Hello,

We mould plastic building toys and want a remote-controlled set for next year: a four-tracked robot that a child of eight or older builds from pin-and-beam blocks and then drives. It needs a face with two lit eyes that show simple pictures. It also needs two missile arms that the child can pose and that stay where they are put. Nothing fires. We plan 50,000 sets a year.

The pieces must fit the blocks that children already own. Holes are 8.0 mm apart and 4.8 mm round, with a 6.2 x 0.8 mm recess at each face. Beams are 7.8 mm thick, cross holes are 4.8 mm with 1.8 mm arms, studs are 4.8 mm and bars 3.2 mm. The child has no tools or glue, and no single joint should need more than 40 N.

Built, it must fit a shelf space 220 mm long, 160 mm wide and 200 mm high in any pose, and weigh under 650 g. We want at least 0.25 m/s on a hard floor, turning on the spot, and 6 mm of clearance under the body for rug edges. It will be driven into skirting boards at full speed. It runs from a single 3.7 V lithium-ion cell for at least 20 minutes and charges from a USB-C lead. The electrics must suit EN 62115, with the cell out of reach without a tool.

The set may cost us 15 euros, packed. Our tools open in two halves with straight side cores, and we have no two-colour moulding. The packing line can spare only a few minutes a set for the electric parts, so the child must build the rest.

Regards,
Product manager, building toys

The designer's answer:

**What the floor asks of the drive**

At the 650 g limit the robot weighs 6.4 N, so each side carries 3.2 N. Turning on the spot drags the tracks sideways, but a side never has to push harder than its tracks grip. With a friction of 1.0 and a rolling radius of 23.7 mm, that is 3.2 x 23.7 = 76 N mm at the front axle. At 0.36 m/s a crash brings 0.5 x 0.65 x 0.36² = 0.042 J.

**Two motors for four tracks**

A motor for each track would double the motors, bridges and leads. One drive motor with steering would need a linkage, and tracks don't steer well that way. I use one motor a side and steer by skidding, which serves the cost target.

A row of five gears joins the two axles of a side, 96 mm apart. From the front they have 30, 21, 24, 24 and 24 teeth of module 1: 25.5 + 22.5 + 24 + 24 = 96 mm. With an idler on each side of the driven gear, both tracks turn the same way. The idlers are nylon and the others acetal, so every mesh in the row pairs unlike plastics.

**A short front track beside a long rear one**

Four equal tracks with idlers would take 56 links, four idlers and four carriers. Instead, the front tracks are ten links closed tightly round a ten-tooth sprocket, and they roll like wheels. The rear ones have fourteen links, a six-tooth idler and 36 mm of flat track on the floor. That makes 48 links and two idlers.

The price is a speed difference. A turn carries the rear track 10 x 12 = 120 mm, while the front ring rolls 149 mm on its outer corners. The 24:30 gearing slows the front axle to match within 1 per cent.

There is no tensioner. The idler stands 34.9 mm from the rear axle, where fourteen links of 12 mm just close the loop. A beam bent to 75 degrees puts it there.

**Gearing that stays off the floor**

The motors are 130-size, 12,000 rpm free at 3.7 V. They need about 57:1. Two stages would need wheels of some 75 teeth, 37.5 mm across at module 0.5. One on the output axis, 24 mm up, would reach within 5.3 mm of the floor even without its case. Three stages of 10:36, 10:36 and 10:44 give 57:1 with a largest wheel of 22 mm.

At 10,300 rpm the output turns at 181 rpm, and the rear track runs at 181 / 60 x 0.12 = 0.36 m/s. The current limit of 0.91 A gives 2.1 mN m at the motor. With 71:1 to the front axle and 62 per cent efficiency, that is 93 N mm against the 76 needed. Without losses, the last pinion then sees 2.1 x 3.6 x 3.6 / 2.5 = 11 N, or 11 / (2 x 0.5 x 0.3) = 37 MPa at the tooth root, under acetal's yield of some 65 MPa. Turns at 0.77 A repeat 30 MPa, near its fatigue strength, so an endurance run must show whether the teeth need widening.

Both motors lie across one case, pointing opposite ways. Two separate gearboxes would need twice the shells. The case is screwed at the factory and has four pin holes at each end on each side, so the child treats it as a large block.

**Axles that overhang**

The front axle runs in a central beam and in an angle beam 16 mm out, and its track stands 46 mm out. A quarter of the weight, 1.6 N, acts 26 mm beyond the outer bearing: 42 N mm on a section modulus of 6.2 mm³, or 7 MPa. The rear axle has a third bearing in the idler's carrier.

**Joints a child can undo**

Pins and axles are acetal, which springs and slides. A pin's tip is two legs with barbs 5.4 mm across, sloped 45 degrees at the back, so that it snaps in and still lets go. I estimate 12 N. A barb with a square back would lock.

An axle with four tight arms would jam in a stiff hub. Here two arms are 0.05 mm tight and the other two as much clear, so the hub can spring oval. The grip is only in a short waist. I estimate 10 to 20 N. Studs go into sockets with four crush ribs, at about 35 N.

**Arms and eyes that stay put**

Servos would break the cost target, and a ratchet would fix the poses. Each arm turns on a pivot whose 4.0 mm neck is squeezed by a rubber beam with a 3.5 mm bore. An arm of about 35 g, with its weight 45 mm out, needs 0.015 N m. The brake should give about 0.06. The arm swings from level to 68 degrees up. Nothing fires: the missiles only plug onto studs. The eyes tilt 20 degrees each way on one axle with a similar brake. Each shows pictures on a bought matrix of 5 x 7 dots, cheaper than a display.

**Power, leads and the shut box**

The 400 mAh cell lies under the main board in a control unit closed by screws. Two motors at their limit and the electronics draw 1.95 A, just within the 2 A plug and fuse. A resettable fuse holds less when warm, so I must still choose one that holds the full 2 A in the shut case. The motors' plug differs from the eyes' plugs, so a child can't swap them. The USB-C socket faces up between the eyes and the top cover, where a plug comes straight down.

**Moulds for 50,000 sets**

All the plastic pieces that we make ourselves, but for the eyes' die-cut masks, are injection-moulded. Straight and angled beams need only two halves, because all their holes run one way. Side cores are kept for pieces with crossing or end holes, such as blocks, panels and pins. One mould serves several colours and many places in the robot. Beams, blocks and panels are ABS, which is tough and shrinks little. Links, most gears, pins and axles are acetal. Without two-colour moulding, the rear wheel's soft rims are separate rings, 2 per cent small and stretched on.

The front and rear idler gears stand 22.5 and 24 mm from the output, so the two motor shells need two moulds. Each shell has a lead notch only where the grommet sits. A notch at both ends would leave one open just under the control unit, where it can let dust in.

**Order of building**

The factory closes the motor module, the control unit and the eyes. The child pins beams to the motor module, then adds axles, gears and tracks. The control unit, nose, rails and top cover follow, then eyes and bumper. The arms go on while the rear is open, so that a finger can back each rubber brake. Crossbar, antennas, rear wheel and wings come last. Pins, axles and studs should pull out again by hand.

**Check against the brief**

- Size: met. It is 195 mm long from the lamps to the rear wheel's pin, 138 mm wide over the wings, 142 mm high with level arms and about 174 mm with raised ones.
- Mass: about 500 g estimated, to be weighed.
- Speed: met by calculation, 0.36 m/s at 3.7 V and about 0.30 at the 3.2 V cut-off. Losses in shunts and bridges come off that, so if a nearly empty cell gives under 0.25, the cut-off must rise.
- Turning on the spot: to be tested, above all on carpet. The peak torque suffices, and the controller stops a motor only when it has drawn over 0.6 A for five seconds. At 650 g a turn draws that much at a friction of about 0.7, and a stop after half a second would break it off: a full turn takes 3.14 x 0.092 / 0.36 = 0.8 s at full speed, and longer under load. A higher current wouldn't do: with 2.7 mN m an ampere and 0.13 A free, the 76 N mm take 76 / (71 x 0.62 x 2.7) + 0.13 = 0.77 A, too near the 0.91 A of a blocked motor. How hot the motors get at 0.77 A in long turns, and when blocked for five seconds again and again, is to be tested before release too.
- Clearance: met, 7.1 mm at worst, when a front link lies flat on the floor. The lowest point is the 30-tooth gear, not the case, so it may catch carpet pile, and needs a guard if trials show that.
- Running time: 400 mAh / (2 x 0.38 A) is about half an hour before the eyes take their share. To be tested.
- 3.7 V cell and USB-C charging: met, by one pouch cell and a 0.2 A charger fed from the socket.
- Remote control: missed. The model has neither a radio on the main board nor a sender for the child. Before release I must choose a radio that draws no more than the 0.05 A left at the cell's plug, and work out the sender's case, keys and power, which must suit EN 62115 too. Both must fit within the 15 euros.
- Block fit and joint force: nominal sizes met, forces to be tested. Pins grip by 0.09 mm and axles by 0.05 mm, so these faces must be held to 0.03 and 0.02 mm, finer than ordinary moulding. I have yet to ask whether your moulds can.
- Poses that hold: to be tested, also after the rubber has aged.
- Crashes: to be tested. The lamps stand some 10 mm ahead of the bumper and meet the wall first. They must move back behind its face, or be shown to stand the 0.042 J.
- EN 62115: the cell is behind screws; the standard's tests remain.
- Cost: not costed. One motor a side, hand-set arms, fewer links and shared moulds serve it. Before release all parts, moulds and packing must be priced against the 15 euros.
- Tools and labour: two halves with straight side cores suffice. The factory's assembly time, with 16 screws, is to be measured against the few minutes allowed. If it is over, modules must be bought ready-made.

design.py (build123d, millimetres) builds the pieces and their assembly, and ends with product, the parts list, where each made piece names the folder of its shop programs. Its other words: bodies: what moves as one, the first standing still; joins: how the copies of a body hold; joints: a tree, each at 0 in the pose drawn; stops: copies that meet at the end of a range; couples: gears, screws, belts and cables; rolls: how it runs on the floor; cables: drawn only; order: each copy with the way it comes from, and how far; show: about six seconds of the product at work; along: threaded on before the wire is fixed; yearly: how many are made in a year; spec: the ratings, loads, sizes and flows of such a product; drives: what moves each axis. Part 1 of 3:

FILE: design.py
"""The four-tracked build: a pin-and-beam kit with a twin motor module, a control unit and two matrix eyes."""
from collections import defaultdict
from functools import cache
from math import acos, atan2, cos, degrees, dist, pi, radians, sin, tan

from build123d import *


# The building system: every hole, pin, axle, stud and bar has the sizes of the common 8 mm pin-and-beam standard.
# Its pins grip by only 0.09 and its axles by 0.05, so their faces and their holes are to be held to 0.03 and 0.02, finer than ordinary moulding.
PITCH = 8
GAP = 0.1                       # each piece stops this short of its grid cell
THICK = PITCH - 2 * GAP         # a beam along its holes
LONG = THICK + PITCH            # a pin's end that passes two beams
THIN = 3.9                      # half-width pieces
WIDE = 7.4                      # a beam across its holes
HALF, ROUND = THICK / 2, WIDE / 2
HOLE = 4.8
RECESS_D, RECESS, SEAT = 6.2, 0.8, 1.45
LAND = HALF - RECESS            # from the middle of a hole to the shoulder that a barb catches on
PIN_D, RIDGE_D = 4.7, 4.89      # a pin's shank is clear of the hole, and a ridge on each side is tight in it
PIN_BORE, PIN_SLOT, PIN_WINDOW = 3.0, 1.5, 2.2      # the slot makes two legs, and widens to a window that thins them
SLOT_L, WINDOW_L = 6.8, 5.6     # each leg springs 0.33 with 4 N, at 1.6% strain
BARB_D, BARB_W, RIDGE_W, COLLAR_D = 5.4, 2.0, 2.4, 6.0
BARB_BACK = 45                  # the slope behind a barb: a pin goes in and lets go with about 12 N
AXLE_D, ARM, GRIP = 4.6, 1.8, 0.05      # the axle runs in a round hole; in the waist of a cross hole two of its arms are this tight, and two this clear
WAIST_RAMP, WAIST_EASE = 1, 0.08        # the waist is short, so that a hand can push an axle through
PIVOT_NECK, ARM_BRAKE, EYE_BRAKE = 4, 3.5, 4.3      # bores of the rubber brakes, 85 Shore A: 0.06 N m against an arm's 0.015, and 0.03 against the eyes' 0.002
STUB = 6.8                      # length of a moulded-on axle end
STUD_H, SOCKET_DEEP, TILE_H = 1.7, 2, 3.2
BAR = 3.2
PRESS, STRETCH = 0.09, 0.02     # the motor's knurl bites into its pinion, and an axle end into a hose, by this; a soft ring is smaller than its seat by this share
CRUSH, CRUSH_R = 0.2, 0.25      # four short ribs in a socket give way to a stud or bar by this much on the diameter, at about 35 N; the wall is clear of it
SOCKET_MOUTH = 0.6              # the ribs start this far inside
DRAFT, FINE_DRAFT = 1, 0.6      # beams and holes taper from the parting
SLOPE = tan(radians(DRAFT))
WALL = 1.5
MARK = 0.2                      # depth of dimples, shallow panels and seams
DIMPLE_D, DIMPLE_BACK = 3, 5.2  # in the sides of a cross block, this far from its crossing hole
LEAN = degrees(atan2(3, 4))     # the 3-4-5 slope of the chest and the bent beams

# Tracks
TRACK_X = 46                    # from the middle of the robot to the middle of a track
LINK_PITCH, LINK_W, LINK_L = 12, 38, 11.2
PLATE_LOW, PLATE_TOP, RIB_TOP = 2.0, 3.1, 4.6       # above the hinge line
RIB_STEP, RIB_W = 4, 1.2
HINGE_D, CHEEK_R, CLIP_SLOT = 2.6, 2.0, 1.2     # bar and clips under the plate
CHEEK_IN, CHEEK_MID, CHEEK_OUT = 2.0, 3.5, 5.5
SPROCKET_TEETH, IDLER_TEETH = 10, 6
DRUM_D, DRUM_W, SPROCKET_HUB, TOOTH_W = 31.8, 15.8, 11.8, 3.2
TIP_W, TIP_RAMP, TIP_ROOM = 2.2, 1.4, 0.3       # the teeth narrow to their tips, to find the gap between a link's cheeks, and reach nearly to its plate
PRESSURE_ANGLE = 17             # between a link and the push of the tooth on its bar
FRONT_AXLE, REAR_AXLE = (1, 3), (13, 3)     # y, z in holes
CARRIER_BEND = 75               # sets the idler 34.9 from the rear axle, where the taut track is 167.6 long and its fourteen links 168
TRACK_IDLER = (REAR_AXLE[0] - 4 - cos(radians(CARRIER_BEND)), REAR_AXLE[1] - sin(radians(CARRIER_BEND)))
RETURN_SLOPE = 18               # of the rear track's upper run

# Gear rows: five gears a side. A turn carries the rear track 120 and the front one, which rolls on its ribs, 149; so the front axle turns 24:30 slower
ROW_MODULE, ROW_TEETH, FRONT_TEETH, FRONT_IDLER_TEETH = 1, 24, 30, 21
ROW_X, ROW_WEB, IDLER_FACE, IDLER_HEAD = 2.5 * PITCH + GAP + THIN / 2, 1.8, 0.6, 8
OUTPUT, REAR_IDLER = (7, 3), (10, 3)
FRONT_IDLER = (OUTPUT[0] - ROW_MODULE * (ROW_TEETH + FRONT_IDLER_TEETH) / 2 / PITCH, OUTPUT[1])
END_PLAY = 0.15                 # at each face of a gear

# Motor module, measured from its output axis: along it, up, and outward from the middle
CASE_L, CASE_LOW, CASE_HIGH, CASE_OUT = 35.8, -13.6, 27.8, 19.8
CASE_IN = CASE_OUT - WALL
LUG_U, LUG_HOLES = 5 * PITCH, 4
FINE_MODULE, PINION, CLUSTER, BULL, SHIFT = 0.5, 10, 36, 44, 0.3
STAGE = FINE_MODULE * (PINION + CLUSTER) / 2
SECOND = (0, FINE_MODULE * (PINION + BULL) / 2)
FIRST = (STAGE, SECOND[1])
MOTOR_AT = (2 * STAGE, SECOND[1])
RATIO = (CLUSTER / PINION) ** 2 * BULL / PINION
MOTOR_RPM, RUNNING_RPM = 12000, 10300       # free, and driving the robot on a hard floor
MOTOR_FACE, MOTOR_L, MOTOR_D, MOTOR_FLAT = 8.7, 25, 20.1, 15.1      # 130-size can
MOTOR_NOSE, MOTOR_TAIL = (6.15, 1.7), (10, 2.3)     # its two bosses: diameter, height
SHAFT_D, SHAFT_L = 2, 8.2
GEAR_PIN_D, GEAR_PIN_L, GEAR_PIN_BOSS = 1.5, 10, 3.6        # the gears' pins are shut in between a blind seat in the plate and one in the shell
PLATE_SEAT, SHELL_SEAT, CLUSTER_BORE = 1.55, 1.48, 1.6      # they stand tight in the shell, and the plate slips over them
PIN_FLOOR = CASE_OUT - 0.8
PLATE_FLOOR = PIN_FLOOR - GEAR_PIN_L - GAP
MOTOR_TAGS = [(x, MOTOR_FLAT / 2 + 1.4, 2 - MOTOR_L) for x in (-3.5, 3.5)]
PLATE_FACE = MOTOR_FACE + WALL
WHEEL_W, PINION_W, MOTOR_PINION_W, STACK = 2, 2.3, 3, 2.4
FIRST_X = MOTOR_FACE + MOTOR_NOSE[1] + 0.4      # the first wheel and the pinion run this clear of the motor's nose
CLUSTER_SEATS = [(FIRST, FIRST_X), (SECOND, FIRST_X + STACK)]
WEB_SUNK = 0.4                  # the marks of the gates lie in a sunk web, where nothing rubs
LEAD_IN, CRADLE_LEAD_IN, MOTOR_CHEEK = 0.3, 0.7, 5
NEST_D, NEST_L, NEST_PLAY = 4.2, 3, 0.15        # the screw bosses nest, and line the shells up before the motors' tails reach their cradles
JOURNAL_D, SPIGOT_D = 7, 3
PLATE_POSTS = [(15, -4), (-11, 23)]
CASE_SCREWS = [(32, -9.8), (32, 24)]
LEAD_U, NOTCH_W, NOTCH_L, GROMMET_RIM = 26, 3.2, 6.2, 0.9
LEAD_SLOT = (1.1, 4.3)
LID_SCREW_L = 8
SCREW_D, SCREW_L, PILOT_D, CLEAR_D, BOSS_D, HEAD_ROOM = 2, 6.5, 1.6, 2.3, 4.4, 4.4

# Control unit, measured from its middle
UNIT_AT = (0, 7.5, 8)
UNIT_W, UNIT_L, UNIT_LOW, UNIT_RIM = 39.6, 47.6, -11.8, 10.2
EAR_X, EAR_Y = 2 * PITCH, 3.5 * PITCH
BOARD_W, BOARD_L, BOARD_T, BOARD_Z = 35, 43, 1.6, 3
BOARD_TOP = BOARD_Z + BOARD_T
BOARD_HOLES = [(-14.2, -18.2), (14.2, 18.2), (14.2, -18.2), (-14.2, 18.2)]       # the last two take the lid's screws
MOTOR_SOCKET, CELL_SOCKET = (-3.5, -6.5), (-11, 14.5)       # the cell's lies under the board
EYE_SOCKETS = {side: ((side * 13.7, -8.5), side * 90) for side in (1, -1)}      # place and turn
BUTTON_AT, CHARGE_AT = (-7.5, -15.5), (7.5, -15.2)      # in the gap between the eyes and the top cover, where a finger and a plug come straight down
LAMP_AT, LAMP_HOLE = (2.8, -19), 2.4
BUTTON_D, BUTTON_PROUD, BUTTON_PLAY = 6.4, 2.5, 0.6     # the play lies above and below its flange
BUTTON_TRAVEL, SWITCH_H, STEM_D, STEM_H = 0.25, 3.5, 3.5, 7
CELL_SIZE, PAD_T = (32, 25, 6), 0.8             # with its protection circuit
SOCKET_W, SOCKET_T, SOCKET_H, WAY_PITCH = 9.9, 4.5, 6, 2       # JST PH, four ways
SIDE_SOCKET_T, SIDE_SOCKET_H, PLUG_PROUD = 4.8, 7.6, 2
SOCKET_BACK = 1.35              # from the back of a side-entry socket to its pins
XH_W, XH_T, XH_H, XH_PITCH = 12.4, 5.75, 7, 2.5     # JST XH, four ways, for the motors: its plug and the eyes' don't fit each other's sockets
XH_DEEP, XH_PROUD = 4.7, 2.8
USB_W, USB_T, USB_H = 8.94, 3.26, 7.5       # upright USB-C socket; its mouth stands just proud of the lid
# The leads, from pin 1 on. Pin 1 lies at a socket's own -X, and each wire joins the same pin at both of its ends.
EYE_PINS = ["+3V3", "GND", "CLOCK", "DATA"]
MOTOR_PINS = ["LEFT_BLACK", "LEFT_RED", "RIGHT_BLACK", "RIGHT_RED"]

# Arms, in holes
ARM_X, ARM_PIVOT = 6, (10, 10)

# Eyes, measured from the middle of the face
EYE_LEAN, EYE_X, EYE_AXIS = 45, 2, (3, 11)
EYE_CORNERS = [(8.6, 19.1, 4), (15.7, 9.5, 12)]     # x, y, radius
BEZEL_T, EYE_CREASE, EYE_DEEP, EYE_TAPER, EYE_BACK_TAPER = 2.2, 10, 14.5, 5, 12
EYE_PIVOT, EYE_TIE = (-2, -18.6), 12
EYE_FOOT, EYE_FOOT_D, EYE_FOOT_H = (5.6, -14), 3, 3.2        # two feet land on the chest, and keep the case off the wires
WINDOW_W, WINDOW_H, WINDOW_T, WINDOW_R, MASK_T = 19.8, 33.4, 1.1, 3.8, 0.1
MATRIX_W, MATRIX_H, MATRIX_T, MATRIX_TOP = 12.7, 17.8, 6.3, -1.4      # 0.7 inch module of 5 x 7 dots
MATRIX_ROOM, MASK_R = (MATRIX_W + 0.3, MATRIX_H + 0.3), 0.5
DOT_D, DOT_PITCH = 1.9, 2.54
LIT = [".##..", ".###.", "...#.", "...#.", ".###.", ".###.", ".##.."]
EYE_BOARD_Z, EYE_BOARD_T = MATRIX_TOP - MATRIX_T, 1      # board
EYE_BOARD_CORNERS = [(6.5, 15.8), (12.6, 7.6)]
EYE_SCREW_X, EYE_SOCKET_Y = 9.9, -11.2

# Panels and ornaments
BUMPER_W, BUMPER_PIN = 11 * PITCH - 2 * GAP, (4 * PITCH, PITCH, 2 * PITCH)
CHEST_W, CHEST_R, CHEST_WELL, LIP = 7 * PITCH - 2 * GAP, 4, 9, 1.2
COVER_W, COVER_END = 3 * PITCH - 2 * GAP, (4 * PITCH, PITCH)
COVER_CROWN = (13.5, 9.5)
ELBOW_R, ELBOW_LEG = 8, 1.5 * PITCH
HOSE_D, HOSE_RIB, HOSE_START, HOSE_RISE, HOSE_RUN = 7.2, 3.1, 65, 3 * PITCH, 4.5 * PITCH
MISSILE_L, FIN_R = 9.6, 7.9
DISC_D = 24
CONE_L, BALL_D = 12, 10.2
WHEEL_D, WHEEL_RIM, WHEEL_WIDE, WHEEL_STAR, RING_W, WHEEL_TURN = 61.2, 3, 11.6, 3 * PITCH, 2.8, 117
WHEEL_RIB, SPOKE_STEPS = 1.6, [(2.2, 2.3), (1.2, 2.9)]     # a spoke's width and half height, and those of the bead along it
LAMP_D, LAMP_L, LENS_BORE, LENS_D, LENS_L = 13.4, 5.8, 8.1, 10.5, 4.8
STUD_X = 4.2


# ---------------------------------------------------------------- features that many pieces share
def polar(r, angle, centre=(0, 0)):
    return centre[0] + r * cos(radians(angle)), centre[1] + r * sin(radians(angle))


def outline(points):
    with BuildSketch() as sketch:
        Polygon(*points, align=None)
    face = sketch.sketch.face()
    return face if face.normal_at().Z > 0 else -face


def turned(points):
    """A solid of revolution about Z through (radius, height)."""
    with BuildPart() as part:
        revolve(Plane.XZ * outline(points), Axis.Z)
    return part.part


def both_ends(points):
    return [*points, *[(r, -z) for r, z in reversed(points) if z]]


def peg(d, start, end, at=(0, 0)):
    """A round boss or core pin that narrows from start to end."""
    return Pos(*at) * turned([(0, start), (d / 2, start), (d / 2 - SLOPE * abs(end - start), end), (0, end)])


def plain_bore(d, start, end, at=(0, 0)):
    """A small seat without draft."""
    return Pos(*at) * turned([(0, start), (d / 2, start), (d / 2, end), (0, end)])


def lead_in(d, mouth, way, at=(0, 0), size=LEAD_IN):
    """The chamfer of a bore that runs from its mouth the given way along Z."""
    return Pos(*at) * turned([(0, mouth), (d / 2 + size, mouth), (d / 2 - GAP, mouth + way * (size + GAP)), (0, mouth + way * (size + GAP))])


def block_between(x0, x1, y0, y1, z0, z1):
    return Solid.make_box(x1 - x0, y1 - y0, z1 - z0, Plane((x0, y0, z0)))


@cache
def cross(arm=ARM, across=HOLE):
    a, b = arm / 2, across / 2
    return outline([(b, a), (a, a), (a, b), (-a, b), (-a, a), (-b, a), (-b, -a), (-a, -a), (-a, -b), (a, -b), (a, -a), (b, -a)])


@cache
def axle_section(more=0.0):
    """The arms along X grip. Those along Y only guide and drive, and leave the hub room to spring oval, so that a child can push it on and pull it off."""
    with BuildSketch() as sketch:
        Rectangle(PITCH, ARM + GRIP + more)
        Rectangle(ARM - GRIP + more, PITCH)
        Circle((AXLE_D + more) / 2, mode=Mode.INTERSECT)
    return sketch.sketch


@cache
def pin_hole(length=THICK):
    """Parallel in its middle, where the pin grips, and drafted beyond."""
    land, end = length / 2 - RECESS, length / 2 + GAP
    seat = min(SEAT, land / 2)
    return turned(both_ends([(0, end), (RECESS_D / 2 + 0.02, end), (RECESS_D / 2, land), (HOLE / 2 + SLOPE * (land - seat), land), (HOLE / 2, seat)]))


@cache
def cross_core(length, waist=0.0):
    """A cross hole from its waist at z = 0. The waist grips, a ramp leads into it, and the rest guides."""
    draft = 2 * tan(radians(FINE_DRAFT))
    rows = [(z, ease, draft * (z - waist)) for z, ease in ((waist, 0), (waist + WAIST_RAMP, WAIST_EASE), (length, WAIST_EASE))]
    with BuildPart() as part:
        if waist:
            extrude(cross(), waist)
        loft([Pos(0, 0, z) * cross(ARM + ease + more, HOLE + more) for z, ease, more in rows], ruled=True)
    return part.part


@cache
def axle_hole(length=THICK, recess=False, waist=0.0):
    with BuildPart() as part:
        add([turn * cross_core(length / 2 + GAP, waist / 2) for turn in (Rot(0, 0, 0), OVER)])
        for end in (1, -1) if recess else ():
            add(peg(RECESS_D + 0.02, end * (length / 2 + GAP), end * (length / 2 - RECESS)))
    return part.part


@cache
def axle_socket(depth=STUB + 0.2):
    """A blind cross hole with its mouth at z = 0."""
    return Pos(0, 0, -depth) * cross_core(depth + GAP, 0.8)


def ribbed_bore(d, start, end):
    """A socket that is clear of a stud or bar of that size, but for four crush ribs."""
    with BuildPart() as part:
        with BuildSketch(Plane.XY.offset(start)):
            Circle(d / 2 + GAP)
            with PolarLocations(d / 2 - 0.05, 4):
                Circle(CRUSH_R, mode=Mode.SUBTRACT)
            Circle((d - CRUSH) / 2)
        extrude(amount=end - start)
    return part.part


def stud_socket():
    return [peg(HOLE + 3 * GAP, 0, SOCKET_MOUTH), ribbed_bore(HOLE, SOCKET_MOUTH, SOCKET_DEEP)]


def stud(bore=0.0):
    return turned([(bore / 2, 0), (HOLE / 2, 0), (HOLE / 2, STUD_H - 0.3), (HOLE / 2 - 0.2, STUD_H), (bore / 2, STUD_H)])


@cache
def axle_end(length=STUB):
    """An axle from z = 0, with a lead-in at its tip."""
    with BuildPart() as part:
        extrude(axle_section(), length)
        add(turned([(0, 0), (ROUND, 0), (ROUND, length - 2), (ROUND - 2, length), (0, length)]), mode=Mode.INTERSECT)
    return part.part


def pin_bore(length=THICK):
    return turned([(0, 0), (PIN_BORE / 2 - 0.01 * length, 0), (PIN_BORE / 2, length), (0, length)])


@cache
def pin_end(length=THICK):
    """One end of a pin from the middle of its collar. Its tip is two legs, whose barbs have a ramp each way; for each hole there is a ridge, and a window that lets it give."""
    r, barb, tight = PIN_D / 2, BARB_D / 2, RIDGE_D / 2
    foot, holes = length - 0.83, range(PITCH // 2, int(length), PITCH)
    crest = [(r - 0.1, foot), (barb, foot + (barb - r + 0.1) / tan(radians(BARB_BACK))), (r - 0.05, length), (r - 0.1, length)]
    ridges = [[(r - 0.1, z - 1.2), (tight, z - 0.6), (tight, z + 1.2), (r - 0.1, z + 1.8)] for z in holes]
    with BuildPart() as part:
        add(turned([(0, 0), (COLLAR_D / 2, 0), (COLLAR_D / 2, RECESS), (r, RECESS), (r, length - 0.2), (r - 0.1, length), (0, length)]))
        for profile, wide in [(crest, BARB_W), *[(ridge, RIDGE_W) for ridge in ridges]]:
            add(turned(profile) & block_between(-wide / 2, wide / 2, -ROUND, ROUND, 0, length))
        add(pin_bore(length), mode=Mode.SUBTRACT)
        with BuildSketch(Plane.YZ):
            with Locations((0, length)):
                SlotOverall(2 * SLOT_L - PIN_WINDOW, PIN_SLOT, rotation=90)
            with Locations(*[(0, z - holes[-1] + length - SLOT_L + WINDOW_L / 2) for z in holes]):
                SlotOverall(WINDOW_L, PIN_WINDOW, rotation=90)
        extrude(amount=ROUND, both=True, mode=Mode.SUBTRACT)
    return part.part


def gear_outline(module, teeth, shift=0.0):
    """Involute teeth of 20 degrees with backlash for moulding; the first tooth lies on X."""
    angle, r = radians(20), module * teeth / 2
    base, tip, root = r * cos(angle), r + module * (0.95 + shift), r - module * (1.25 - shift)
    involute = lambda a: tan(a) - a
    half = lambda at: degrees((pi / 2 + 2 * shift * tan(angle) - 0.15) / teeth + involute(angle) - involute(acos(min(base / at, 1))))
    foot, step = max(base, root), 360 / teeth
    flank = [foot, (2 * foot + tip) / 3, tip]
    with BuildLine() as tooth:
        ThreePointArc(*[polar(at, -half(at)) for at in flank])
        Line(polar(tip, -half(tip)), polar(tip, half(tip)))
        ThreePointArc(*[polar(at, half(at)) for at in reversed(flank)])
        gap = [(foot, half(foot)), (root, half(foot)), (root, step - half(foot)), (foot, step - half(foot))]
        Polyline(*[polar(*p) for p in (gap if foot > root else gap[1:3])])
    return Face(Wire([Rot(0, 0, n * step) * edge for n in range(teeth) for edge in tooth.edges()]))


ALONG_X = Plane(origin=(0, 0, 0), x_dir=(0, 0, 1), z_dir=(1, 0, 0)).location       # turns a feature's Z onto X
ALONG_Y = Plane(origin=(0, 0, 0), x_dir=(1, 0, 0), z_dir=(0, 1, 0)).location
OVER = Rot(180, 0, 0)


# ---------------------------------------------------------------- beams and connectors
def beam_holes(long, short=1, bend=90):
    """Hole centres: the long leg runs along X, and the short one starts from its last hole."""
    return [*[(n * PITCH, 0) for n in range(long)], *[polar(n * PITCH, bend, ((long - 1) * PITCH, 0)) for n in range(1, short)]]


def make_beam(long, short=1, bend=90, crosses=()):
    holes = beam_holes(long, short, bend)
    with BuildPart() as beam:
        with BuildSketch() as plan:
            with Locations(((long - 1) * PITCH / 2, 0)):
                SlotCenterToCenter((long - 1) * PITCH, WIDE)
            if short > 1:
                with Locations(polar((short - 1) * PITCH / 2, bend, holes[long - 1])):
                    SlotCenterToCenter((short - 1) * PITCH, WIDE, rotation=bend)
        extrude(amount=HALF, both=True, taper=DRAFT)
        add([Pos(*at) * (axle_hole(recess=True) if n in crosses else pin_hole()) for n, at in enumerate(holes)], mode=Mode.SUBTRACT)
        webs = [Pos((a[0] + b[0]) / 2, (a[1] + b[1]) / 2) * Rot(0, 0, degrees(atan2(b[1] - a[1], b[0] - a[0]))) for a, b in zip(holes, holes[1:])]
        add([web * turn * core_pocket() for web in webs for turn in (Rot(0, 0, 0), Rot(0, 0, 180), OVER, Rot(0, 180, 0))], mode=Mode.SUBTRACT)
    return beam.part


@cache
def core_pocket():
    """The small three-cornered pocket between two holes of a beam."""
    with BuildPart() as part:
        extrude(Pos(0, 0, HALF - 1.2) * outline([(0, 0.9), (1.05, 2.6), (-1.05, 2.6)]), 1.3, taper=-DRAFT)
    return part.part


def make_sleeve():
    with BuildPart() as sleeve:
        with BuildSketch():
            Circle(ROUND + 0.1)
        extrude(amount=HALF, both=True, taper=DRAFT)
        add(pin_hole(), mode=Mode.SUBTRACT)
    return sleeve.part


def make_block(pattern, pockets=False):
    """A cross block. o, +: pin and axle holes along Z; O, X: the same along Y, at an end. pockets: its sides are cored out round the Z holes."""
    last = (len(pattern) - 1) * PITCH
    crossing = [kind in "OX" for kind in (pattern[0], pattern[-1])]
    with BuildPart() as block:
        with BuildSketch():
            with Locations((last / 2, 0)):
                SlotCenterToCenter(last, THICK)
            for end, across in zip((0, last), crossing):
                if across:
                    with Locations((end, 0)):
                        Rectangle(PITCH + 1, THICK)
        extrude(amount=HALF, both=True, taper=DRAFT)
        for end, way, across in zip((0, last), (-1, 1), crossing):
            if across:
                with BuildSketch(Plane.XZ):
                    with Locations((end + way * PITCH / 2, 0)):
                        Rectangle(PITCH, 2 * PITCH)
                    with Locations((end, 0)):
                        Circle(HALF - 0.05, mode=Mode.SUBTRACT)
                extrude(amount=PITCH, both=True, mode=Mode.SUBTRACT)
        for n, kind in enumerate(pattern):
            hole = pin_hole() if kind in "oO" else axle_hole(recess=True)
            add(Pos(n * PITCH, 0) * (ALONG_Y * hole if kind in "OX" else hole), mode=Mode.SUBTRACT)
            if pockets and kind in "o+":
                add([Pos(n * PITCH, 0) * turn * side_pocket(n > 0) for turn in (Rot(0, 0, 0), OVER)], mode=Mode.SUBTRACT)
        if pattern[-1] == "X":                                          # cored out between its holes and round its crossing end, with a dimple in each side
            add([Pos(PITCH / 2, 0) * turn * core_pocket() for turn in (Rot(0, 0, 0), Rot(0, 0, 180), OVER, Rot(0, 180, 0))], mode=Mode.SUBTRACT)
            add(Pos(last, 0) * end_notch(), mode=Mode.SUBTRACT)
            add([Pos(last - DIMPLE_BACK, 0) * turn * ALONG_Y * plain_bore(DIMPLE_D, HALF - MARK, PITCH) for turn in (Rot(0, 0, 0), OVER)], mode=Mode.SUBTRACT)
    return block.part


def end_notch():
    with BuildPart() as notch:
        with BuildSketch(Plane.XZ):
            Rectangle(PITCH, 2 * PITCH)
            with Locations((-PITCH / 2, 0)):
                Rectangle(PITCH, 4.4, mode=Mode.SUBTRACT)
            Circle(3.4, mode=Mode.SUBTRACT)
        extrude(amount=2.1, both=True)
    return notch.part


@cache
def side_pocket(between):
    with BuildPart() as part:
        add(block_between(-4 if between else -2, 4, 1.2, PITCH, -2.5, 2.5))
        Cylinder(3.4, PITCH, mode=Mode.SUBTRACT)
        Box(1, THICK - 2 * GAP, PITCH, mode=Mode.SUBTRACT)              # leaves a rib
    return part.part


def make_corner_block():
    """Two holes along Z in its foot, two along X in its upright."""
    with BuildPart() as block:
        with BuildSketch():
            with BuildLine():
                Polyline((0, -ROUND), (PITCH + HALF, -ROUND), (PITCH + HALF, 2.5 * PITCH), (PITCH - HALF, 2.5 * PITCH), (PITCH - HALF, ROUND), (0, ROUND))
                ThreePointArc((0, ROUND), (-ROUND, 0), (0, -ROUND))
            make_face()
        extrude(amount=HALF, both=True, taper=DRAFT)
        with BuildSketch(Plane.YZ):
            with Locations((2.5 * PITCH, 0)):
                Rectangle(PITCH, 2 * PITCH)
            with Locations((2 * PITCH, 0)):
                Circle(HALF - 0.05, mode=Mode.SUBTRACT)
        extrude(amount=2 * PITCH, mode=Mode.SUBTRACT)
        add([Pos(n * PITCH, 0) * pin_hole() for n in (0, 1)], mode=Mode.SUBTRACT)
        add([Pos(PITCH, n * PITCH) * ALONG_X * pin_hole() for n in (1, 2)], mode=Mode.SUBTRACT)
    return block.part


def make_hub(end="axle", ends=1):
    """A ring with an axle end or a pin along X, on one side or on both."""
    with BuildPart() as hub:
        with BuildSketch():
            Circle(ROUND + 0.1)
        extrude(amount=HALF, both=True, taper=DRAFT)
        with BuildSketch(Plane.YZ):
            Circle(3.4)
        extrude(amount=PITCH / 2, both=ends > 1)
        add([Rot(0, 0, 180 * n) * Pos(PITCH / 2, 0) * ALONG_X * (axle_end() if end == "axle" else pin_end()) for n in range(ends)])
        add(pin_hole(), mode=Mode.SUBTRACT)
    return hub.part


def make_connector():
    """A ring between two axle sockets."""
    reach = 1.5 * PITCH - GAP
    with BuildPart() as connector:
        with BuildSketch():
            Circle(ROUND + 0.1)
        extrude(amount=HALF, both=True, taper=DRAFT)
        with BuildSketch(Plane.YZ):
            Circle(3.6)
            Rectangle(6.7, 6.7, mode=Mode.INTERSECT)
        extrude(amount=reach, both=True)
        add(pin_hole(), mode=Mode.SUBTRACT)
        add([Rot(0, 0, a) * Pos(reach, 0) * ALONG_X * axle_socket() for a in (0, 180)], mode=Mode.SUBTRACT)
    return connector.part


def make_elbow():
    with BuildPart() as elbow:
        with BuildLine():
            FilletPolyline((0, GAP - ELBOW_LEG), (0, 0), (ELBOW_LEG - GAP, 0), radius=ELBOW_R)
        with BuildSketch(Plane.XZ.offset(ELBOW_LEG - GAP)):
            Circle(ROUND)
        sweep()
        add([Rot(0, 0, a) * Pos(ELBOW_LEG - GAP, 0) * ALONG_X * axle_socket() for a in (0, -90)], mode=Mode.SUBTRACT)
    return elbow.part


def spool(length):
    end = length / 2
    return turned(both_ends([(0, end), (ROUND - 0.2, end), (ROUND, end - 0.2), (ROUND, end - 1.1), (3.5, end - 1.4)]))


def make_bush(length=THICK):
    with BuildPart() as bush:
        add(spool(length))
        add(axle_hole(length), mode=Mode.SUBTRACT)
    return bush.part


def make_joiner(fluted=False):
    length = 2 * PITCH - 2 * GAP
    with BuildPart() as joiner:
        with BuildSketch():
            Circle(ROUND + 0.1 * fluted)
            if fluted:
                with PolarLocations(5.2, 4, 45):
                    Circle(2, mode=Mode.SUBTRACT)
        extrude(amount=length / 2, both=True, taper=DRAFT)
        add(axle_hole(length, waist=3.2), mode=Mode.SUBTRACT)
    return joiner.part


# ---------------------------------------------------------------- pins and axles, along Z from the collar or the middle
def make_pin(long=THICK):
    with BuildPart() as pin:
        add(pin_end(long))
        add(OVER * pin_end())
    return pin.part


def make_axle_pin(length=STUB):
    with BuildPart() as pin:
        add(OVER * pin_end())
        add(turned([(0, -RECESS), (2, -RECESS), (2, 0), (0, 0)]))
        add(axle_end(length))
    return pin.part


def make_stud_pin():
    with BuildPart() as pin:
        add(OVER * pin_end())
        add(stud(2.84))
    return pin.part


def make_idler_pin():
    """Its collar goes on as the front idler gear's journal, and its head lies sunk in that gear, clear of the track."""
    seat, top = GAP + THIN / 2 + IDLER_FACE + END_PLAY, GAP + THIN
    with BuildPart() as pin:
        add(OVER * pin_end())
        add(turned([(1.42, 0), (COLLAR_D / 2, 0), (COLLAR_D / 2, seat), (IDLER_HEAD / 2, seat), (IDLER_HEAD / 2, top - 0.3), (IDLER_HEAD / 2 - 0.3, top), (PIN_BORE / 2, top)]))
    return pin.part


def make_stop_pin():
    with BuildPart() as pin:
        add(Pos(0, 0, -HALF) * spool(THICK))
        add(Pos(0, 0, -THICK) * OVER * axle_socket(STUB), mode=Mode.SUBTRACT)
        add(pin_end(THICK + PITCH))
    return pin.part


def make_pivot():
    """An arm's pivot: an axle end that keys it to the arm, a collar that shuts it in, a journal through three beams, and a neck and head that snap through the brake."""
    r, neck, head = AXLE_D / 2, 3 * PITCH, 4 * PITCH
    with BuildPart() as pivot:
        add(turned([(0, -RECESS), (COLLAR_D / 2, -RECESS), (COLLAR_D / 2, RECESS), (r, RECESS), (r, neck - 0.5), (PIVOT_NECK / 2, neck), (PIVOT_NECK / 2, head - GAP),
                    (PIN_D / 2, head - GAP), (PIN_D / 2, head + 0.3), (1.5, head + 1.8), (0, head + 1.8)]))
        add(OVER * axle_end(THICK))
    return pivot.part


def make_brake(bore):
    """A rubber beam of two holes: the first squeezes a pivot, and a pin in the second keeps it from turning."""
    with BuildPart() as beam:
        with BuildSketch():
            with Locations((PITCH / 2, 0)):
                SlotCenterToCenter(PITCH, WIDE)
        extrude(amount=HALF, both=True, taper=DRAFT)
        add(turned(both_ends([(0, HALF), (bore / 2 + 0.3, HALF), (bore / 2, HALF - 0.4)])), mode=Mode.SUBTRACT)
        add(Pos(PITCH, 0) * pin_hole(), mode=Mode.SUBTRACT)
    return beam.part


def make_axle(holes):
    with BuildPart() as axle:
        add([turn * axle_end(holes * PITCH / 2 - GAP) for turn in (Rot(0, 0, 0), OVER)])
    return axle.part


def make_stop_axle():
    end = 1.5 * PITCH - GAP
    with BuildPart() as axle:
        add(Pos(0, 0, end - RECESS) * OVER * axle_end(2 * end - RECESS))
        with BuildSketch(Plane.XY.offset(end - RECESS)):
            Circle(2.8)
            Rectangle(PITCH, HOLE, mode=Mode.INTERSECT)
        extrude(amount=RECESS)
        with Locations((0, 0, end)):                                    # four dimples mark the cross in its head
            with GridLocations(2.8, 2.8, 2, 2):
                Cylinder(0.5, 2 * MARK, mode=Mode.SUBTRACT)
    return axle.part


# ---------------------------------------------------------------- tracks and gear rows
def pitch_radius(teeth):
    return LINK_PITCH / 2 / sin(pi / teeth)


def make_track_link():
    """X across, Y along the track, Z outward. Its bar at +Y snaps into the next link's clips at -Y."""
    hinge, end, edge = LINK_PITCH / 2, LINK_L / 2, LINK_W / 2
    with BuildPart() as link:
        add(block_between(-edge, edge, -end, end, PLATE_LOW, PLATE_TOP))
        add(block_between(-CHEEK_OUT - 0.3, CHEEK_OUT + 0.3, hinge - 2.5, PITCH, 0, PITCH), mode=Mode.SUBTRACT)
        for y in (-RIB_STEP, 0, RIB_STEP):                                      # grousers, sloped at their outer ends
            with BuildSketch(Plane.XZ.offset(-y)):
                Polygon((CHEEK_OUT + 0.3, PLATE_TOP), (edge, PLATE_TOP), (edge - 1.6, RIB_TOP), (CHEEK_OUT + 0.3, RIB_TOP), align=None)
                mirror(about=Plane.YZ)
            extrude(amount=RIB_W / 2, both=True)
        add([peg(WIDE, PLATE_TOP, RIB_TOP, (x, 0)) for x in (-PITCH, PITCH)])
        add(peg(HOLE, PLATE_TOP, RIB_TOP - 0.4))
        add(block_between(-CHEEK_OUT, CHEEK_OUT, -hinge - CHEEK_R, -3.4, PLATE_LOW + 0.2, RIB_TOP - 0.4))       # tongue over the clips
        add(block_between(-CHEEK_OUT + 1.1, CHEEK_OUT - 1.1, -hinge - 1, -4.3, PLATE_TOP + 0.1, RIB_TOP), mode=Mode.SUBTRACT)
        for x in (-1, 1):
            with BuildSketch(Plane.YZ.offset(x * (CHEEK_IN + CHEEK_MID) / 2)):      # cheeks that carry the bar
                Polygon((-2, PLATE_LOW), (0, -0.6), (hinge, -CHEEK_R), (hinge, PLATE_LOW), align=None)
                with Locations((hinge, 0)):
                    Circle(CHEEK_R)
            extrude(amount=(CHEEK_MID - CHEEK_IN) / 2, both=True)
            with BuildSketch(Plane.YZ.offset(x * (CHEEK_MID + 0.2 + CHEEK_OUT) / 2)):       # clips
                Polygon((-hinge - CHEEK_R, PLATE_LOW + 0.2), (-hinge - CHEEK_R - 0.3, 0), (-hinge - 1.9, -1.6), (-hinge + 1.9, -1.6), (-hinge + 2.5, 0), (-hinge + 2.9, PLATE_LOW + 0.2), align=None)
                with Locations((-hinge, 0)):
                    Circle(HINGE_D / 2 + 0.1, mode=Mode.SUBTRACT)
                    Rectangle(CLIP_SLOT, PLATE_LOW, align=(Align.CENTER, Align.MIN), mode=Mode.SUBTRACT)        # frees the legs up to the plate
                Polygon((-hinge - 1, 0), (-hinge - 1, -1.2), (-hinge - 1.25, -1.7), (-hinge + 1.25, -1.7), (-hinge + 1, -1.2), (-hinge + 1, 0), align=None, mode=Mode.SUBTRACT)
            extrude(amount=(CHEEK_OUT - CHEEK_MID - 0.2) / 2, both=True)
            with BuildSketch(Plane.XZ.offset(3.1)):                                 # gusset under the wing
                Polygon((x * (CHEEK_OUT - 0.3), PLATE_LOW), (x * (CHEEK_OUT - 0.3), 0.4), (x * 11, PLATE_LOW), align=None)
            extrude(amount=0.5, both=True)
            add(Pos(x * PITCH, 0) * turned([(0, PLATE_LOW), (HOLE / 2, PLATE_LOW), (HOLE / 2, RIB_TOP - 0.6), (2.8, RIB_TOP), (0, RIB_TOP)]), mode=Mode.SUBTRACT)
        with BuildSketch(Plane.YZ):
            with Locations((hinge, 0)):
                Circle(HINGE_D / 2)
        extrude(amount=CHEEK_OUT, both=True)
    return link.part


def sprocket_teeth(teeth):
    """A disc with round seats for the links' bars; the first tooth lies on X."""
    r, step, seat = pitch_radius(teeth), 360 / teeth, HINGE_D / 2 + 0.15
    tip, flank = r * cos(pi / teeth) + PLATE_LOW - TIP_ROOM, step / 2 + PRESSURE_ANGLE
    feet = [polar(seat, side * (90 + flank)) for side in (-1, 1)]
    with BuildPart() as disc:
        add(turned(both_ends([(0, TOOTH_W / 2), (tip - TIP_RAMP, TOOTH_W / 2), (tip, TIP_W / 2)])))
        with BuildSketch():
            with PolarLocations(r, teeth, step / 2):
                Circle(seat)
                Polygon(feet[0], polar(5, -flank, feet[0]), polar(5, flank, feet[1]), feet[1], align=None)
        extrude(amount=TOOTH_W, both=True, mode=Mode.SUBTRACT)
    return disc.part


def make_sprocket():
    web = TOOTH_W / 2
    with BuildPart() as sprocket:
        add(sprocket_teeth(SPROCKET_TEETH))
        add(turned(both_ends([(0, SPROCKET_HUB / 2), (ROUND, SPROCKET_HUB / 2), (ROUND + 0.1, 0)])))
        for end in (1, -1):
            r = DRUM_D / 2
            add(turned([(r, end * web), (r - 0.12, end * DRUM_W / 2), (r - 1.2, end * DRUM_W / 2), (r - 1.32, end * web)]))
            add(turned([(12.6, end * web), (12.55, end * THIN), (11.45, end * THIN), (11.4, end * web)]))
            add([peg(7.6, end * web, end * HALF, polar(PITCH, a)) for a in range(0, 360, 60)])
        add([Pos(*polar(PITCH, a)) * pin_hole() for a in range(0, 360, 60)], mode=Mode.SUBTRACT)
        add(axle_hole(SPROCKET_HUB), mode=Mode.SUBTRACT)
    return sprocket.part


def make_track_idler():
    """Runs on an axle that is fast in the carrier; the axle's head lies in the outer recess."""
    web = TOOTH_W / 2
    with BuildPart() as idler:
        add(sprocket_teeth(IDLER_TEETH))
        add(turned(both_ends([(0, SPROCKET_HUB / 2), (ROUND + 0.4, SPROCKET_HUB / 2), (ROUND + 0.5, 0)])))
        for end in (1, -1):
            add(turned([(8, end * web), (7.88, end * DRUM_W / 2), (6.8, end * DRUM_W / 2), (6.68, end * web)]))
        add(pin_hole(SPROCKET_HUB), mode=Mode.SUBTRACT)
    return idler.part


def make_row_gear(teeth=ROW_TEETH, journal=0.0):
    """With a cross hole; or, as an idler, loose on a journal of that size, behind a sunk bush or head."""
    rim = ROW_MODULE * (teeth / 2 - 3)
    with BuildPart() as gear:
        extrude(gear_outline(ROW_MODULE, teeth), THIN / 2, both=True)
        for end in (1, -1):
            add(turned([(4.3, end * ROW_WEB / 2), (rim - 0.1, end * ROW_WEB / 2), (rim, end * THIN), (4.2, end * THIN)]), mode=Mode.SUBTRACT)
        if journal:
            add([peg(IDLER_HEAD + 1, THIN, IDLER_FACE), peg(journal + 3 * GAP, -THIN, IDLER_FACE)], mode=Mode.SUBTRACT)
        else:
            add(axle_hole(THIN), mode=Mode.SUBTRACT)
    return gear.part


# ---------------------------------------------------------------- motor module: X along it, Y up, Z outward
def case_outline(inset=0.0):
    with BuildSketch() as sketch:
        with Locations((0, (CASE_LOW + CASE_HIGH) / 2)):
            RectangleRounded(2 * (CASE_L - inset), CASE_HIGH - CASE_LOW - 2 * inset, 4 - inset)
    return sketch.sketch


def case_room():
    with BuildPart() as room:
        extrude(Pos(0, 0, -1) * case_outline(WALL - 0.2), CASE_IN + 1, taper=DRAFT)
    return room.part


def idler_seats(side):
    return [(side * (y - OUTPUT[0]) * PITCH, 0) for y, _ in (FRONT_IDLER, REAR_IDLER)]


def make_motor_shell(side=1):
    """The left half of the case. The right one is the same turned round, but for the seats of the idler gears and the notch for the leads."""
    tail, cradle = (-MOTOR_AT[0], MOTOR_AT[1]), MOTOR_L - MOTOR_FACE
    with BuildPart() as shell:
        parting = Pos(0, 0, PITCH) * case_outline()
        extrude(parting, CASE_OUT - PITCH, taper=DRAFT)
        extrude(parting, -PITCH, taper=DRAFT)
        with BuildSketch(Plane.XY.offset(PITCH)):                       # a lug of four pin holes at each end
            with Locations((0, (LUG_HOLES - 1) * PITCH / 2)):
                RectangleRounded(2 * LUG_U + WIDE, (LUG_HOLES - 1) * PITCH + WIDE - 0.2, 3.5)
        extrude(amount=HALF, both=True, taper=DRAFT)
        add(case_room(), mode=Mode.SUBTRACT)
        add([Pos(end * LUG_U, n * PITCH, PITCH) * pin_hole() for end in (1, -1) for n in range(LUG_HOLES)], mode=Mode.SUBTRACT)
        add([peg(WIDE, CASE_IN, 2 * PITCH - LAND, at) for at in idler_seats(side)])
        add([Pos(*at, 2 * PITCH) * pin_hole() for at in idler_seats(side)], mode=Mode.SUBTRACT)
        for at, z in CLUSTER_SEATS:                                             # thrust bosses, with the pins' seats
            face = z + WHEEL_W + PINION_W + END_PLAY
            add(peg(GEAR_PIN_BOSS, CASE_IN, face, at))
            add([plain_bore(SHELL_SEAT, face, PIN_FLOOR, at), lead_in(SHELL_SEAT, face, 1, at)], mode=Mode.SUBTRACT)
        add([peg(JOURNAL_D + 0.25, CASE_IN - GAP, CASE_OUT + GAP), lead_in(JOURNAL_D + 0.25, CASE_IN, 1)], mode=Mode.SUBTRACT)
        add(peg(MOTOR_TAIL[0] + 3, CASE_IN, cradle, tail))                      # cradle for the other side's motor
        add([peg(MOTOR_TAIL[0] + 0.25, cradle, cradle + MOTOR_TAIL[1] + 0.2, tail), lead_in(MOTOR_TAIL[0] + 0.25, cradle, 1, tail, CRADLE_LEAD_IN)], mode=Mode.SUBTRACT)
        for at in PLATE_POSTS:
            add(peg(BOSS_D, CASE_IN, PLATE_FACE, at))
            add(peg(PILOT_D, PLATE_FACE, PLATE_FACE + SCREW_L, at), mode=Mode.SUBTRACT)
        for u, v in CASE_SCREWS:                                                # heads and sockets at one end, threads and spigots at the other
            add(peg(HEAD_ROOM + 3, CASE_IN, 0, (u, v)))
            add([peg(HEAD_ROOM + 0.6, CASE_OUT, NEST_L + WALL, (u, v)), peg(CLEAR_D, NEST_L, NEST_L + WALL, (u, v))], mode=Mode.SUBTRACT)
            add([peg(NEST_D + NEST_PLAY, 0, NEST_L, (u, v)), lead_in(NEST_D + NEST_PLAY, 0, 1, (u, v))], mode=Mode.SUBTRACT)
            add([peg(BOSS_D + 2.2, CASE_IN, 0, (-u, v)), Pos(-u, v) * nest_spigot()])
            add([peg(PILOT_D, -NEST_L, SCREW_L - NEST_L, (-u, v)), peg(3.6, CASE_OUT, SCREW_L - NEST_L + WALL, (-u, v))], mode=Mode.SUBTRACT)
        notch = -side * LEAD_U                                                  # only where the grommet sits
        add(block_between(notch - NOTCH_W / 2, notch + NOTCH_W / 2, CASE_HIGH - 2, CASE_HIGH + 1, 0, NOTCH_L / 2), mode=Mode.SUBTRACT)
    return shell.part


def nest_spigot():
    tip = NEST_D / 2 - SLOPE * NEST_L
    return turned([(0, 0), (NEST_D / 2, 0), (tip, LEAD_IN - NEST_L), (tip - LEAD_IN, -NEST_L), (0, -NEST_L)])


def make_grommet():
    """Sits in the notch between the shells, whose squeeze shuts its slot on the motors' four wires."""
    with BuildPart() as grommet:
        Box(NOTCH_W + 0.2, NOTCH_L + 0.4, WALL)
        with Locations((0, 0, (WALL + GROMMET_RIM) / 2), (0, 0, -(WALL + GROMMET_RIM) / 2)):
            Box(NOTCH_W + 2 * GROMMET_RIM, NOTCH_L + 2 * GROMMET_RIM, GROMMET_RIM)
        Box(*LEAD_SLOT, PITCH, mode=Mode.SUBTRACT)
    return grommet.part


def can_outline(more=0.0):
    with BuildSketch() as sketch:
        Circle(MOTOR_D / 2 + more)
        Rectangle(2 * MOTOR_D, MOTOR_FLAT + 2 * more, mode=Mode.INTERSECT)
    return sketch.sketch


def make_gear_plate():
    """The motor's nose is pressed into it, and two cheeks on the motor's flats keep that from turning."""
    with BuildPart() as plate:
        with BuildSketch(Plane.XY.offset(MOTOR_FACE)) as plan:
            Polygon((-4, -5), (18, -7.4), (30, 5), (30, 18), (26, 23), (-7, 25.6), (-13.6, 25.6), (-13.6, 20.4), (-4, 12), align=None)
            fillet(plan.vertices(), 2)
        extrude(amount=WALL)
        with BuildSketch(Plane.XY.offset(MOTOR_FACE)):
            with Locations(*[(MOTOR_AT[0] - 0.5, MOTOR_AT[1] + side * (MOTOR_FLAT / 2 + 0.7)) for side in (1, -1)]):
                Rectangle(6, 1.3)
        extrude(amount=-MOTOR_CHEEK, taper=FINE_DRAFT)
        chamfer(plate.edges().group_by(Axis.Z)[0].filter_by(Axis.X), LEAD_IN)
        with BuildSketch(Plane.XY.offset(MOTOR_FACE)):                          # floors of the pins' seats
            with Locations(FIRST, SECOND):
                Circle(2)
            add(Pos(*MOTOR_AT) * can_outline(0.2), mode=Mode.SUBTRACT)
        extrude(amount=-0.9)
        for at, z in CLUSTER_SEATS:                                             # thrust bosses, with the pins' seats
            add(peg(GEAR_PIN_BOSS, PLATE_FACE, z - END_PLAY, at))
            add([plain_bore(PLATE_SEAT, PLATE_FLOOR, z, at), lead_in(PLATE_SEAT, z - END_PLAY, -1, at)], mode=Mode.SUBTRACT)
        bores = [((0, 0), SPIGOT_D + 0.2), (MOTOR_AT, MOTOR_NOSE[0] - PRESS), *[(at, CLEAR_D) for at in PLATE_POSTS]]
        add([plain_bore(d, MOTOR_FACE, PLATE_FACE, at) for at, d in bores], mode=Mode.SUBTRACT)
        add([lead_in(SPIGOT_D + 0.2, PLATE_FACE, -1), lead_in(MOTOR_NOSE[0] - PRESS, MOTOR_FACE, 1, MOTOR_AT)], mode=Mode.SUBTRACT)
    return plate.part


def make_pinion():
    with BuildPart() as pinion:
        extrude(gear_outline(FINE_MODULE, PINION, SHIFT), MOTOR_PINION_W)
        add([plain_bore(SHAFT_D - PRESS, 0, MOTOR_PINION_W), lead_in(SHAFT_D - PRESS, 0, 1)], mode=Mode.SUBTRACT)
    return pinion.part


def make_cluster_gear():
    with BuildPart() as gear:
        extrude(gear_outline(FINE_MODULE, CLUSTER, -SHIFT), WHEEL_W)
        extrude(Pos(0, 0, WHEEL_W) * gear_outline(FINE_MODULE, PINION, SHIFT), PINION_W)
        add(turned([(3.4, 0), (3.6, WEB_SUNK), (6.4, WEB_SUNK), (6.6, 0)]), mode=Mode.SUBTRACT)
        add([plain_bore(CLUSTER_BORE, 0, WHEEL_W + PINION_W), lead_in(CLUSTER_BORE, WHEEL_W + PINION_W, -1)], mode=Mode.SUBTRACT)
    return gear.part


def make_output_gear():
    wheel, hub, mouth = FIRST_X + 2 * STACK, PLATE_FACE + END_PLAY, CASE_OUT - GAP
    with BuildPart() as gear:
        extrude(Pos(0, 0, wheel) * gear_outline(FINE_MODULE, BULL, -SHIFT), WHEEL_W)
        add([peg(JOURNAL_D + 0.1, wheel, hub), peg(JOURNAL_D, wheel + WHEEL_W, mouth), peg(SPIGOT_D, hub, MOTOR_FACE)])
        add(peg(JOURNAL_D + 2.4, wheel + WHEEL_W, CASE_IN - END_PLAY))
        add(Pos(0, 0, mouth) * axle_socket(7.7), mode=Mode.SUBTRACT)
    return gear.part


def make_motor_can():
    with BuildPart() as can:
        extrude(can_outline(), -MOTOR_L)
        for (d, high), face, way in ((MOTOR_NOSE, 0, 1), (MOTOR_TAIL, -MOTOR_L, -1)):
            add(turned([(0, face), (d / 2, face), (d / 2, face + way * high), (0, face + way * high)]))
        add([block_between(x - 0.8, x + 0.8, MOTOR_FLAT / 2, y + 0.8, z - 0.3, z) for x, y, z in MOTOR_TAGS])
        add(turned([(0, -MOTOR_L), (1.03, -MOTOR_L), (1.03, -21), (6.3, -21), (6.3, -3), (1.03, -3), (1.03, 2), (0, 2)]), mode=Mode.SUBTRACT)
    return can.part


def make_motor_rotor():
    with BuildPart() as rotor:
        add(turned([(0, 0.2 - MOTOR_L), (SHAFT_D / 2, 0.2 - MOTOR_L), (SHAFT_D / 2, -20.8), (6, -20.8), (6, -3.2), (SHAFT_D / 2, -3.2), (SHAFT_D / 2, SHAFT_L - 0.2), (0.8, SHAFT_L), (0, SHAFT_L)]))
        with BuildSketch(Plane.XY.offset(MOTOR_NOSE[1] + 0.2)):         # straight knurl for the pinion
            with PolarLocations(SHAFT_D / 2, 10):
                Rectangle(0.22, 0.22, rotation=45)
        extrude(amount=MOTOR_PINION_W + 0.5, mode=Mode.SUBTRACT)
    return rotor.part


def make_gear_pin():
    with BuildPart() as pin:
        Cylinder(GEAR_PIN_D / 2, GEAR_PIN_L, align=(Align.CENTER, Align.CENTER, Align.MIN))
        chamfer(pin.edges().filter_by(GeomType.CIRCLE), 0.15)
    return pin.part

def make_screw(length=SCREW_L):
    with BuildPart() as screw:
        add(turned([(0, -length), (0.2, -length), (SCREW_D / 2, 1.6 - length), (SCREW_D / 2, 0), (1.9, 0), (1.9, 0.96), (1.3, 1.66), (0, 1.66)]))
        with Locations((0, 0, 1.66)):
            Box(2, 0.5, 1.6, mode=Mode.SUBTRACT)
            Box(0.5, 2, 1.6, mode=Mode.SUBTRACT)
    return screw.part


# ---------------------------------------------------------------- control unit
def unit_outline(inset=0.0):
    with BuildSketch(Plane.XY.offset(UNIT_RIM)) as sketch:
        RectangleRounded(UNIT_W - 2 * inset, UNIT_L - 2 * inset, 2.5 - inset)
    return sketch.sketch


def unit_room():
    with BuildPart() as room:
        extrude(unit_outline(WALL), UNIT_LOW + WALL - UNIT_RIM, taper=DRAFT)
    return room.part


EARS = [(x, y) for x in (-EAR_X, EAR_X) for y in (-EAR_Y, EAR_Y)]


def make_unit_base():
    floor = UNIT_LOW + WALL
    with BuildPart() as base:
        extrude(unit_outline(), UNIT_LOW - UNIT_RIM, taper=DRAFT)
        for x, y in EARS:                                               # an ear of three pin holes at each corner
            with BuildSketch(Plane.XY.offset(UNIT_RIM), mode=Mode.PRIVATE) as ear:
                with Locations((x + 0.35 * (x / EAR_X), y - 1.4 * (y / EAR_Y))):
                    RectangleRounded(THICK - 0.9, 10.4, 1)
            extrude(ear.sketch, UNIT_LOW - UNIT_RIM, taper=FINE_DRAFT)
            extrude(ear.sketch, WALL, dir=(0, 0, 1))
            add([Pos(x, y, n * PITCH) * ALONG_X * ear_hole(x > 0) for n in (-1, 0, 1)], mode=Mode.SUBTRACT)
        add(unit_room(), mode=Mode.SUBTRACT)
        add(block_between(-UNIT_W, UNIT_W, -UNIT_L / 2 - GAP, UNIT_L / 2 + GAP, UNIT_RIM, 2 * PITCH), mode=Mode.SUBTRACT)       # the lid drops in between the ears
        for at in BOARD_HOLES:
            add(peg(BOSS_D + 0.2, floor - GAP, BOARD_Z, at))
            add(peg(PILOT_D, BOARD_Z, BOARD_Z - SCREW_L, at), mode=Mode.SUBTRACT)
    return base.part


def ear_hole(left):
    """A pin hole that is drawn from the outer face only; the barb catches on the ear's inner face."""
    hole = turned([(0, -HALF), (HOLE / 2 - 0.03, -HALF), (HOLE / 2, -SEAT), (HOLE / 2, SEAT), (HOLE / 2 + 0.03, LAND), (RECESS_D / 2, LAND), (RECESS_D / 2 + 0.02, HALF + GAP), (0, HALF + GAP)])
    return hole if left else OVER * hole


def make_unit_lid():
    with BuildPart() as lid:
        extrude(unit_outline(), WALL)
        for at in BOARD_HOLES[2:]:
            add(peg(HEAD_ROOM + 2, UNIT_RIM, BOARD_TOP, at))
            add([peg(HEAD_ROOM + 0.1, UNIT_RIM + WALL, BOARD_TOP + 1, at), peg(CLEAR_D, BOARD_TOP + 1, BOARD_TOP, at)], mode=Mode.SUBTRACT)
        with BuildSketch(Plane.XY.offset(UNIT_RIM)):
            for at, turn in EYE_SOCKETS.values():
                with Locations(at):
                    Rectangle(SOCKET_W + 0.6, SOCKET_T + 0.6, rotation=turn)
            with Locations(MOTOR_SOCKET):
                Rectangle(XH_W + 0.6, XH_T + 0.6)
            with Locations(CHARGE_AT):
                SlotOverall(USB_W + 0.6, USB_T + 0.6, rotation=90)
            with Locations(BUTTON_AT):
                Circle(BUTTON_D / 2 + 0.2)
            with Locations(LAMP_AT):
                Circle(LAMP_HOLE / 2)
        extrude(amount=WALL, mode=Mode.SUBTRACT)
    return lid.part


def make_main_board():
    with BuildPart() as board:
        with BuildSketch():
            Rectangle(BOARD_W, BOARD_L)
            with Locations(*BOARD_HOLES):
                Circle(1.1, mode=Mode.SUBTRACT)
        extrude(amount=BOARD_T)
    return board.part


def make_button():
    """A rubber cap, stretched over the switch's stem; its flange keeps it under the lid."""
    r, skirt, flange, top = BUTTON_D / 2, SWITCH_H + BUTTON_PLAY, UNIT_RIM - BOARD_TOP - BUTTON_PLAY, UNIT_RIM + WALL + BUTTON_PROUD - BOARD_TOP
    with BuildPart() as button:
        add(turned([(0, top), (r - 0.5, top), (r - 0.1, top - 0.4), (r, flange), (r + 0.9, flange), (r + 0.9, skirt), (0, skirt)]))
        add(turned([(0, skirt), (STEM_D / 2 + GAP, skirt), ((STEM_D - CRUSH) / 2, skirt + 0.4), ((STEM_D - CRUSH) / 2, STEM_H), (0, STEM_H)]), mode=Mode.SUBTRACT)
    return button.part


def make_switch():
    with BuildPart() as switch:
        add(block_between(-3, 3, -3, 3, 0, SWITCH_H))
        add(turned([(0, 1), (STEM_D / 2 + 0.05, 1), (STEM_D / 2 + 0.05, SWITCH_H), (0, SWITCH_H)]), mode=Mode.SUBTRACT)
    return switch.part


def make_switch_stem():
    with BuildPart() as stem:
        add(turned([(0, 1 + BUTTON_TRAVEL), (STEM_D / 2, 1 + BUTTON_TRAVEL), (STEM_D / 2, STEM_H), (0, STEM_H)]))
    return stem.part


def make_cell():
    with BuildPart() as cell:
        Box(*CELL_SIZE, align=(Align.CENTER, Align.CENTER, Align.MIN))
        fillet(cell.edges().filter_by(Axis.X), 1.5)
    return cell.part


def make_cell_pad():
    with BuildPart() as pad:
        Box(28, 20, PAD_T, align=(Align.CENTER, Align.CENTER, Align.MIN))
    return pad.part


def make_socket(high=SOCKET_H, thick=SOCKET_T, ways=4):
    """JST PH header; the plug comes from +Z, and its rib runs in the slot."""
    end = (ways - 1) * WAY_PITCH / 2
    with BuildPart() as socket:
        add(block_between(-end - 1.95, end + 1.95, -thick / 2, thick / 2, 0, high))
        add(block_between(-end - 1.3, end + 1.3, -1.6, 1.6, high - 4.5, high), mode=Mode.SUBTRACT)
        add(block_between(0.5 - end, end - 0.5, 0, thick, high - 3, high), mode=Mode.SUBTRACT)
    return socket.part


def make_plug(ways=4):
    end = (ways - 1) * WAY_PITCH / 2
    with BuildPart() as plug:
        add(block_between(-end - 1.32, end + 1.32, -1.62, 1.62, -4.5, PLUG_PROUD))
        add(block_between(0.7 - end, end - 0.7, 0, SOCKET_T / 2, -2.8, PLUG_PROUD))
        add(block_between(-end - 1.9, end + 1.9, -SOCKET_T / 2, SOCKET_T / 2, PLUG_PROUD - 0.8, PLUG_PROUD))
        with Locations((0, 0, PLUG_PROUD)):
            with GridLocations(WAY_PITCH, 0, ways, 1):
                Box(1.7, 1.8, 4, mode=Mode.SUBTRACT)
    return plug.part


def make_motor_socket():
    """JST XH header; the plug's two ribs run in the slots."""
    with BuildPart() as socket:
        add(block_between(-XH_W / 2, XH_W / 2, -XH_T / 2, XH_T / 2, 0, XH_H))
        add(block_between(-5.35, 5.35, -2.05, 2.05, XH_H - XH_DEEP, XH_H), mode=Mode.SUBTRACT)
        add([block_between(x - 0.75, x + 0.75, 0, XH_T, XH_H - 3.5, XH_H) for x in (-1.5 * XH_PITCH, 1.5 * XH_PITCH)], mode=Mode.SUBTRACT)
    return socket.part


def make_motor_plug():
    with BuildPart() as plug:
        add(block_between(-5.37, 5.37, -2.07, 2.07, -XH_DEEP, XH_PROUD))
        add([block_between(x - 0.55, x + 0.55, 0, XH_T / 2, -3.3, XH_PROUD) for x in (-1.5 * XH_PITCH, 1.5 * XH_PITCH)])
        add(block_between(0.05 - XH_W / 2, XH_W / 2 - 0.05, -XH_T / 2, XH_T / 2, XH_PROUD - 0.8, XH_PROUD))
        with Locations((0, 0, XH_PROUD)):
            with GridLocations(XH_PITCH, 0, len(MOTOR_PINS), 1):
                Box(2, 2.4, 4, mode=Mode.SUBTRACT)
    return plug.part


def make_charge_socket():
    """USB-C: a mouth of 8.34 x 2.56, 6.2 deep, round its tongue."""
    with BuildPart() as socket:
        with BuildSketch():
            SlotOverall(USB_W, USB_T)
        extrude(amount=USB_H)
        with BuildSketch(Plane.XY.offset(USB_H)):
            SlotOverall(8.34, 2.56)
        extrude(amount=-6.2, mode=Mode.SUBTRACT)
        add(block_between(-3.35, 3.35, -0.35, 0.35, 0, USB_H - 1.7))
    return socket.part


# ---------------------------------------------------------------- eyes: Y up the face, Z out of it
def eye_outline(z, inset=0.0):
    (x0, y0, r0), (x1, y1, r1) = EYE_CORNERS
    with BuildSketch(Plane.XY.offset(z)) as sketch:
        quarter = [(x1 - inset, y1 - inset / 3), (x0 - inset / 2, y0 - inset)]
        upper = [*quarter, *[(-x, y) for x, y in reversed(quarter)]]
        Polygon(*upper, *[(-x, -y) for x, y in upper], align=None)
        fillet([v for v in sketch.vertices() if abs(v.Y) > y1], r0 - inset / 2)
        fillet([v for v in sketch.vertices() if abs(abs(v.Y) - quarter[0][1]) < 0.01], r1 - inset)
    return sketch.sketch


def eye_body(wall=0.0):
    with BuildPart() as body:
        extrude(-eye_outline(-BEZEL_T, wall).face(), EYE_CREASE - BEZEL_T, taper=EYE_TAPER)
        crease = body.faces().sort_by(Axis.Z)[0]
        if not wall:                                                    # a fine step runs round the outside
            crease = Face(crease.outer_wire().offset_2d(-MARK))
        extrude(crease, EYE_DEEP - wall - EYE_CREASE, dir=(0, 0, -1), taper=EYE_BACK_TAPER)
    return body.part
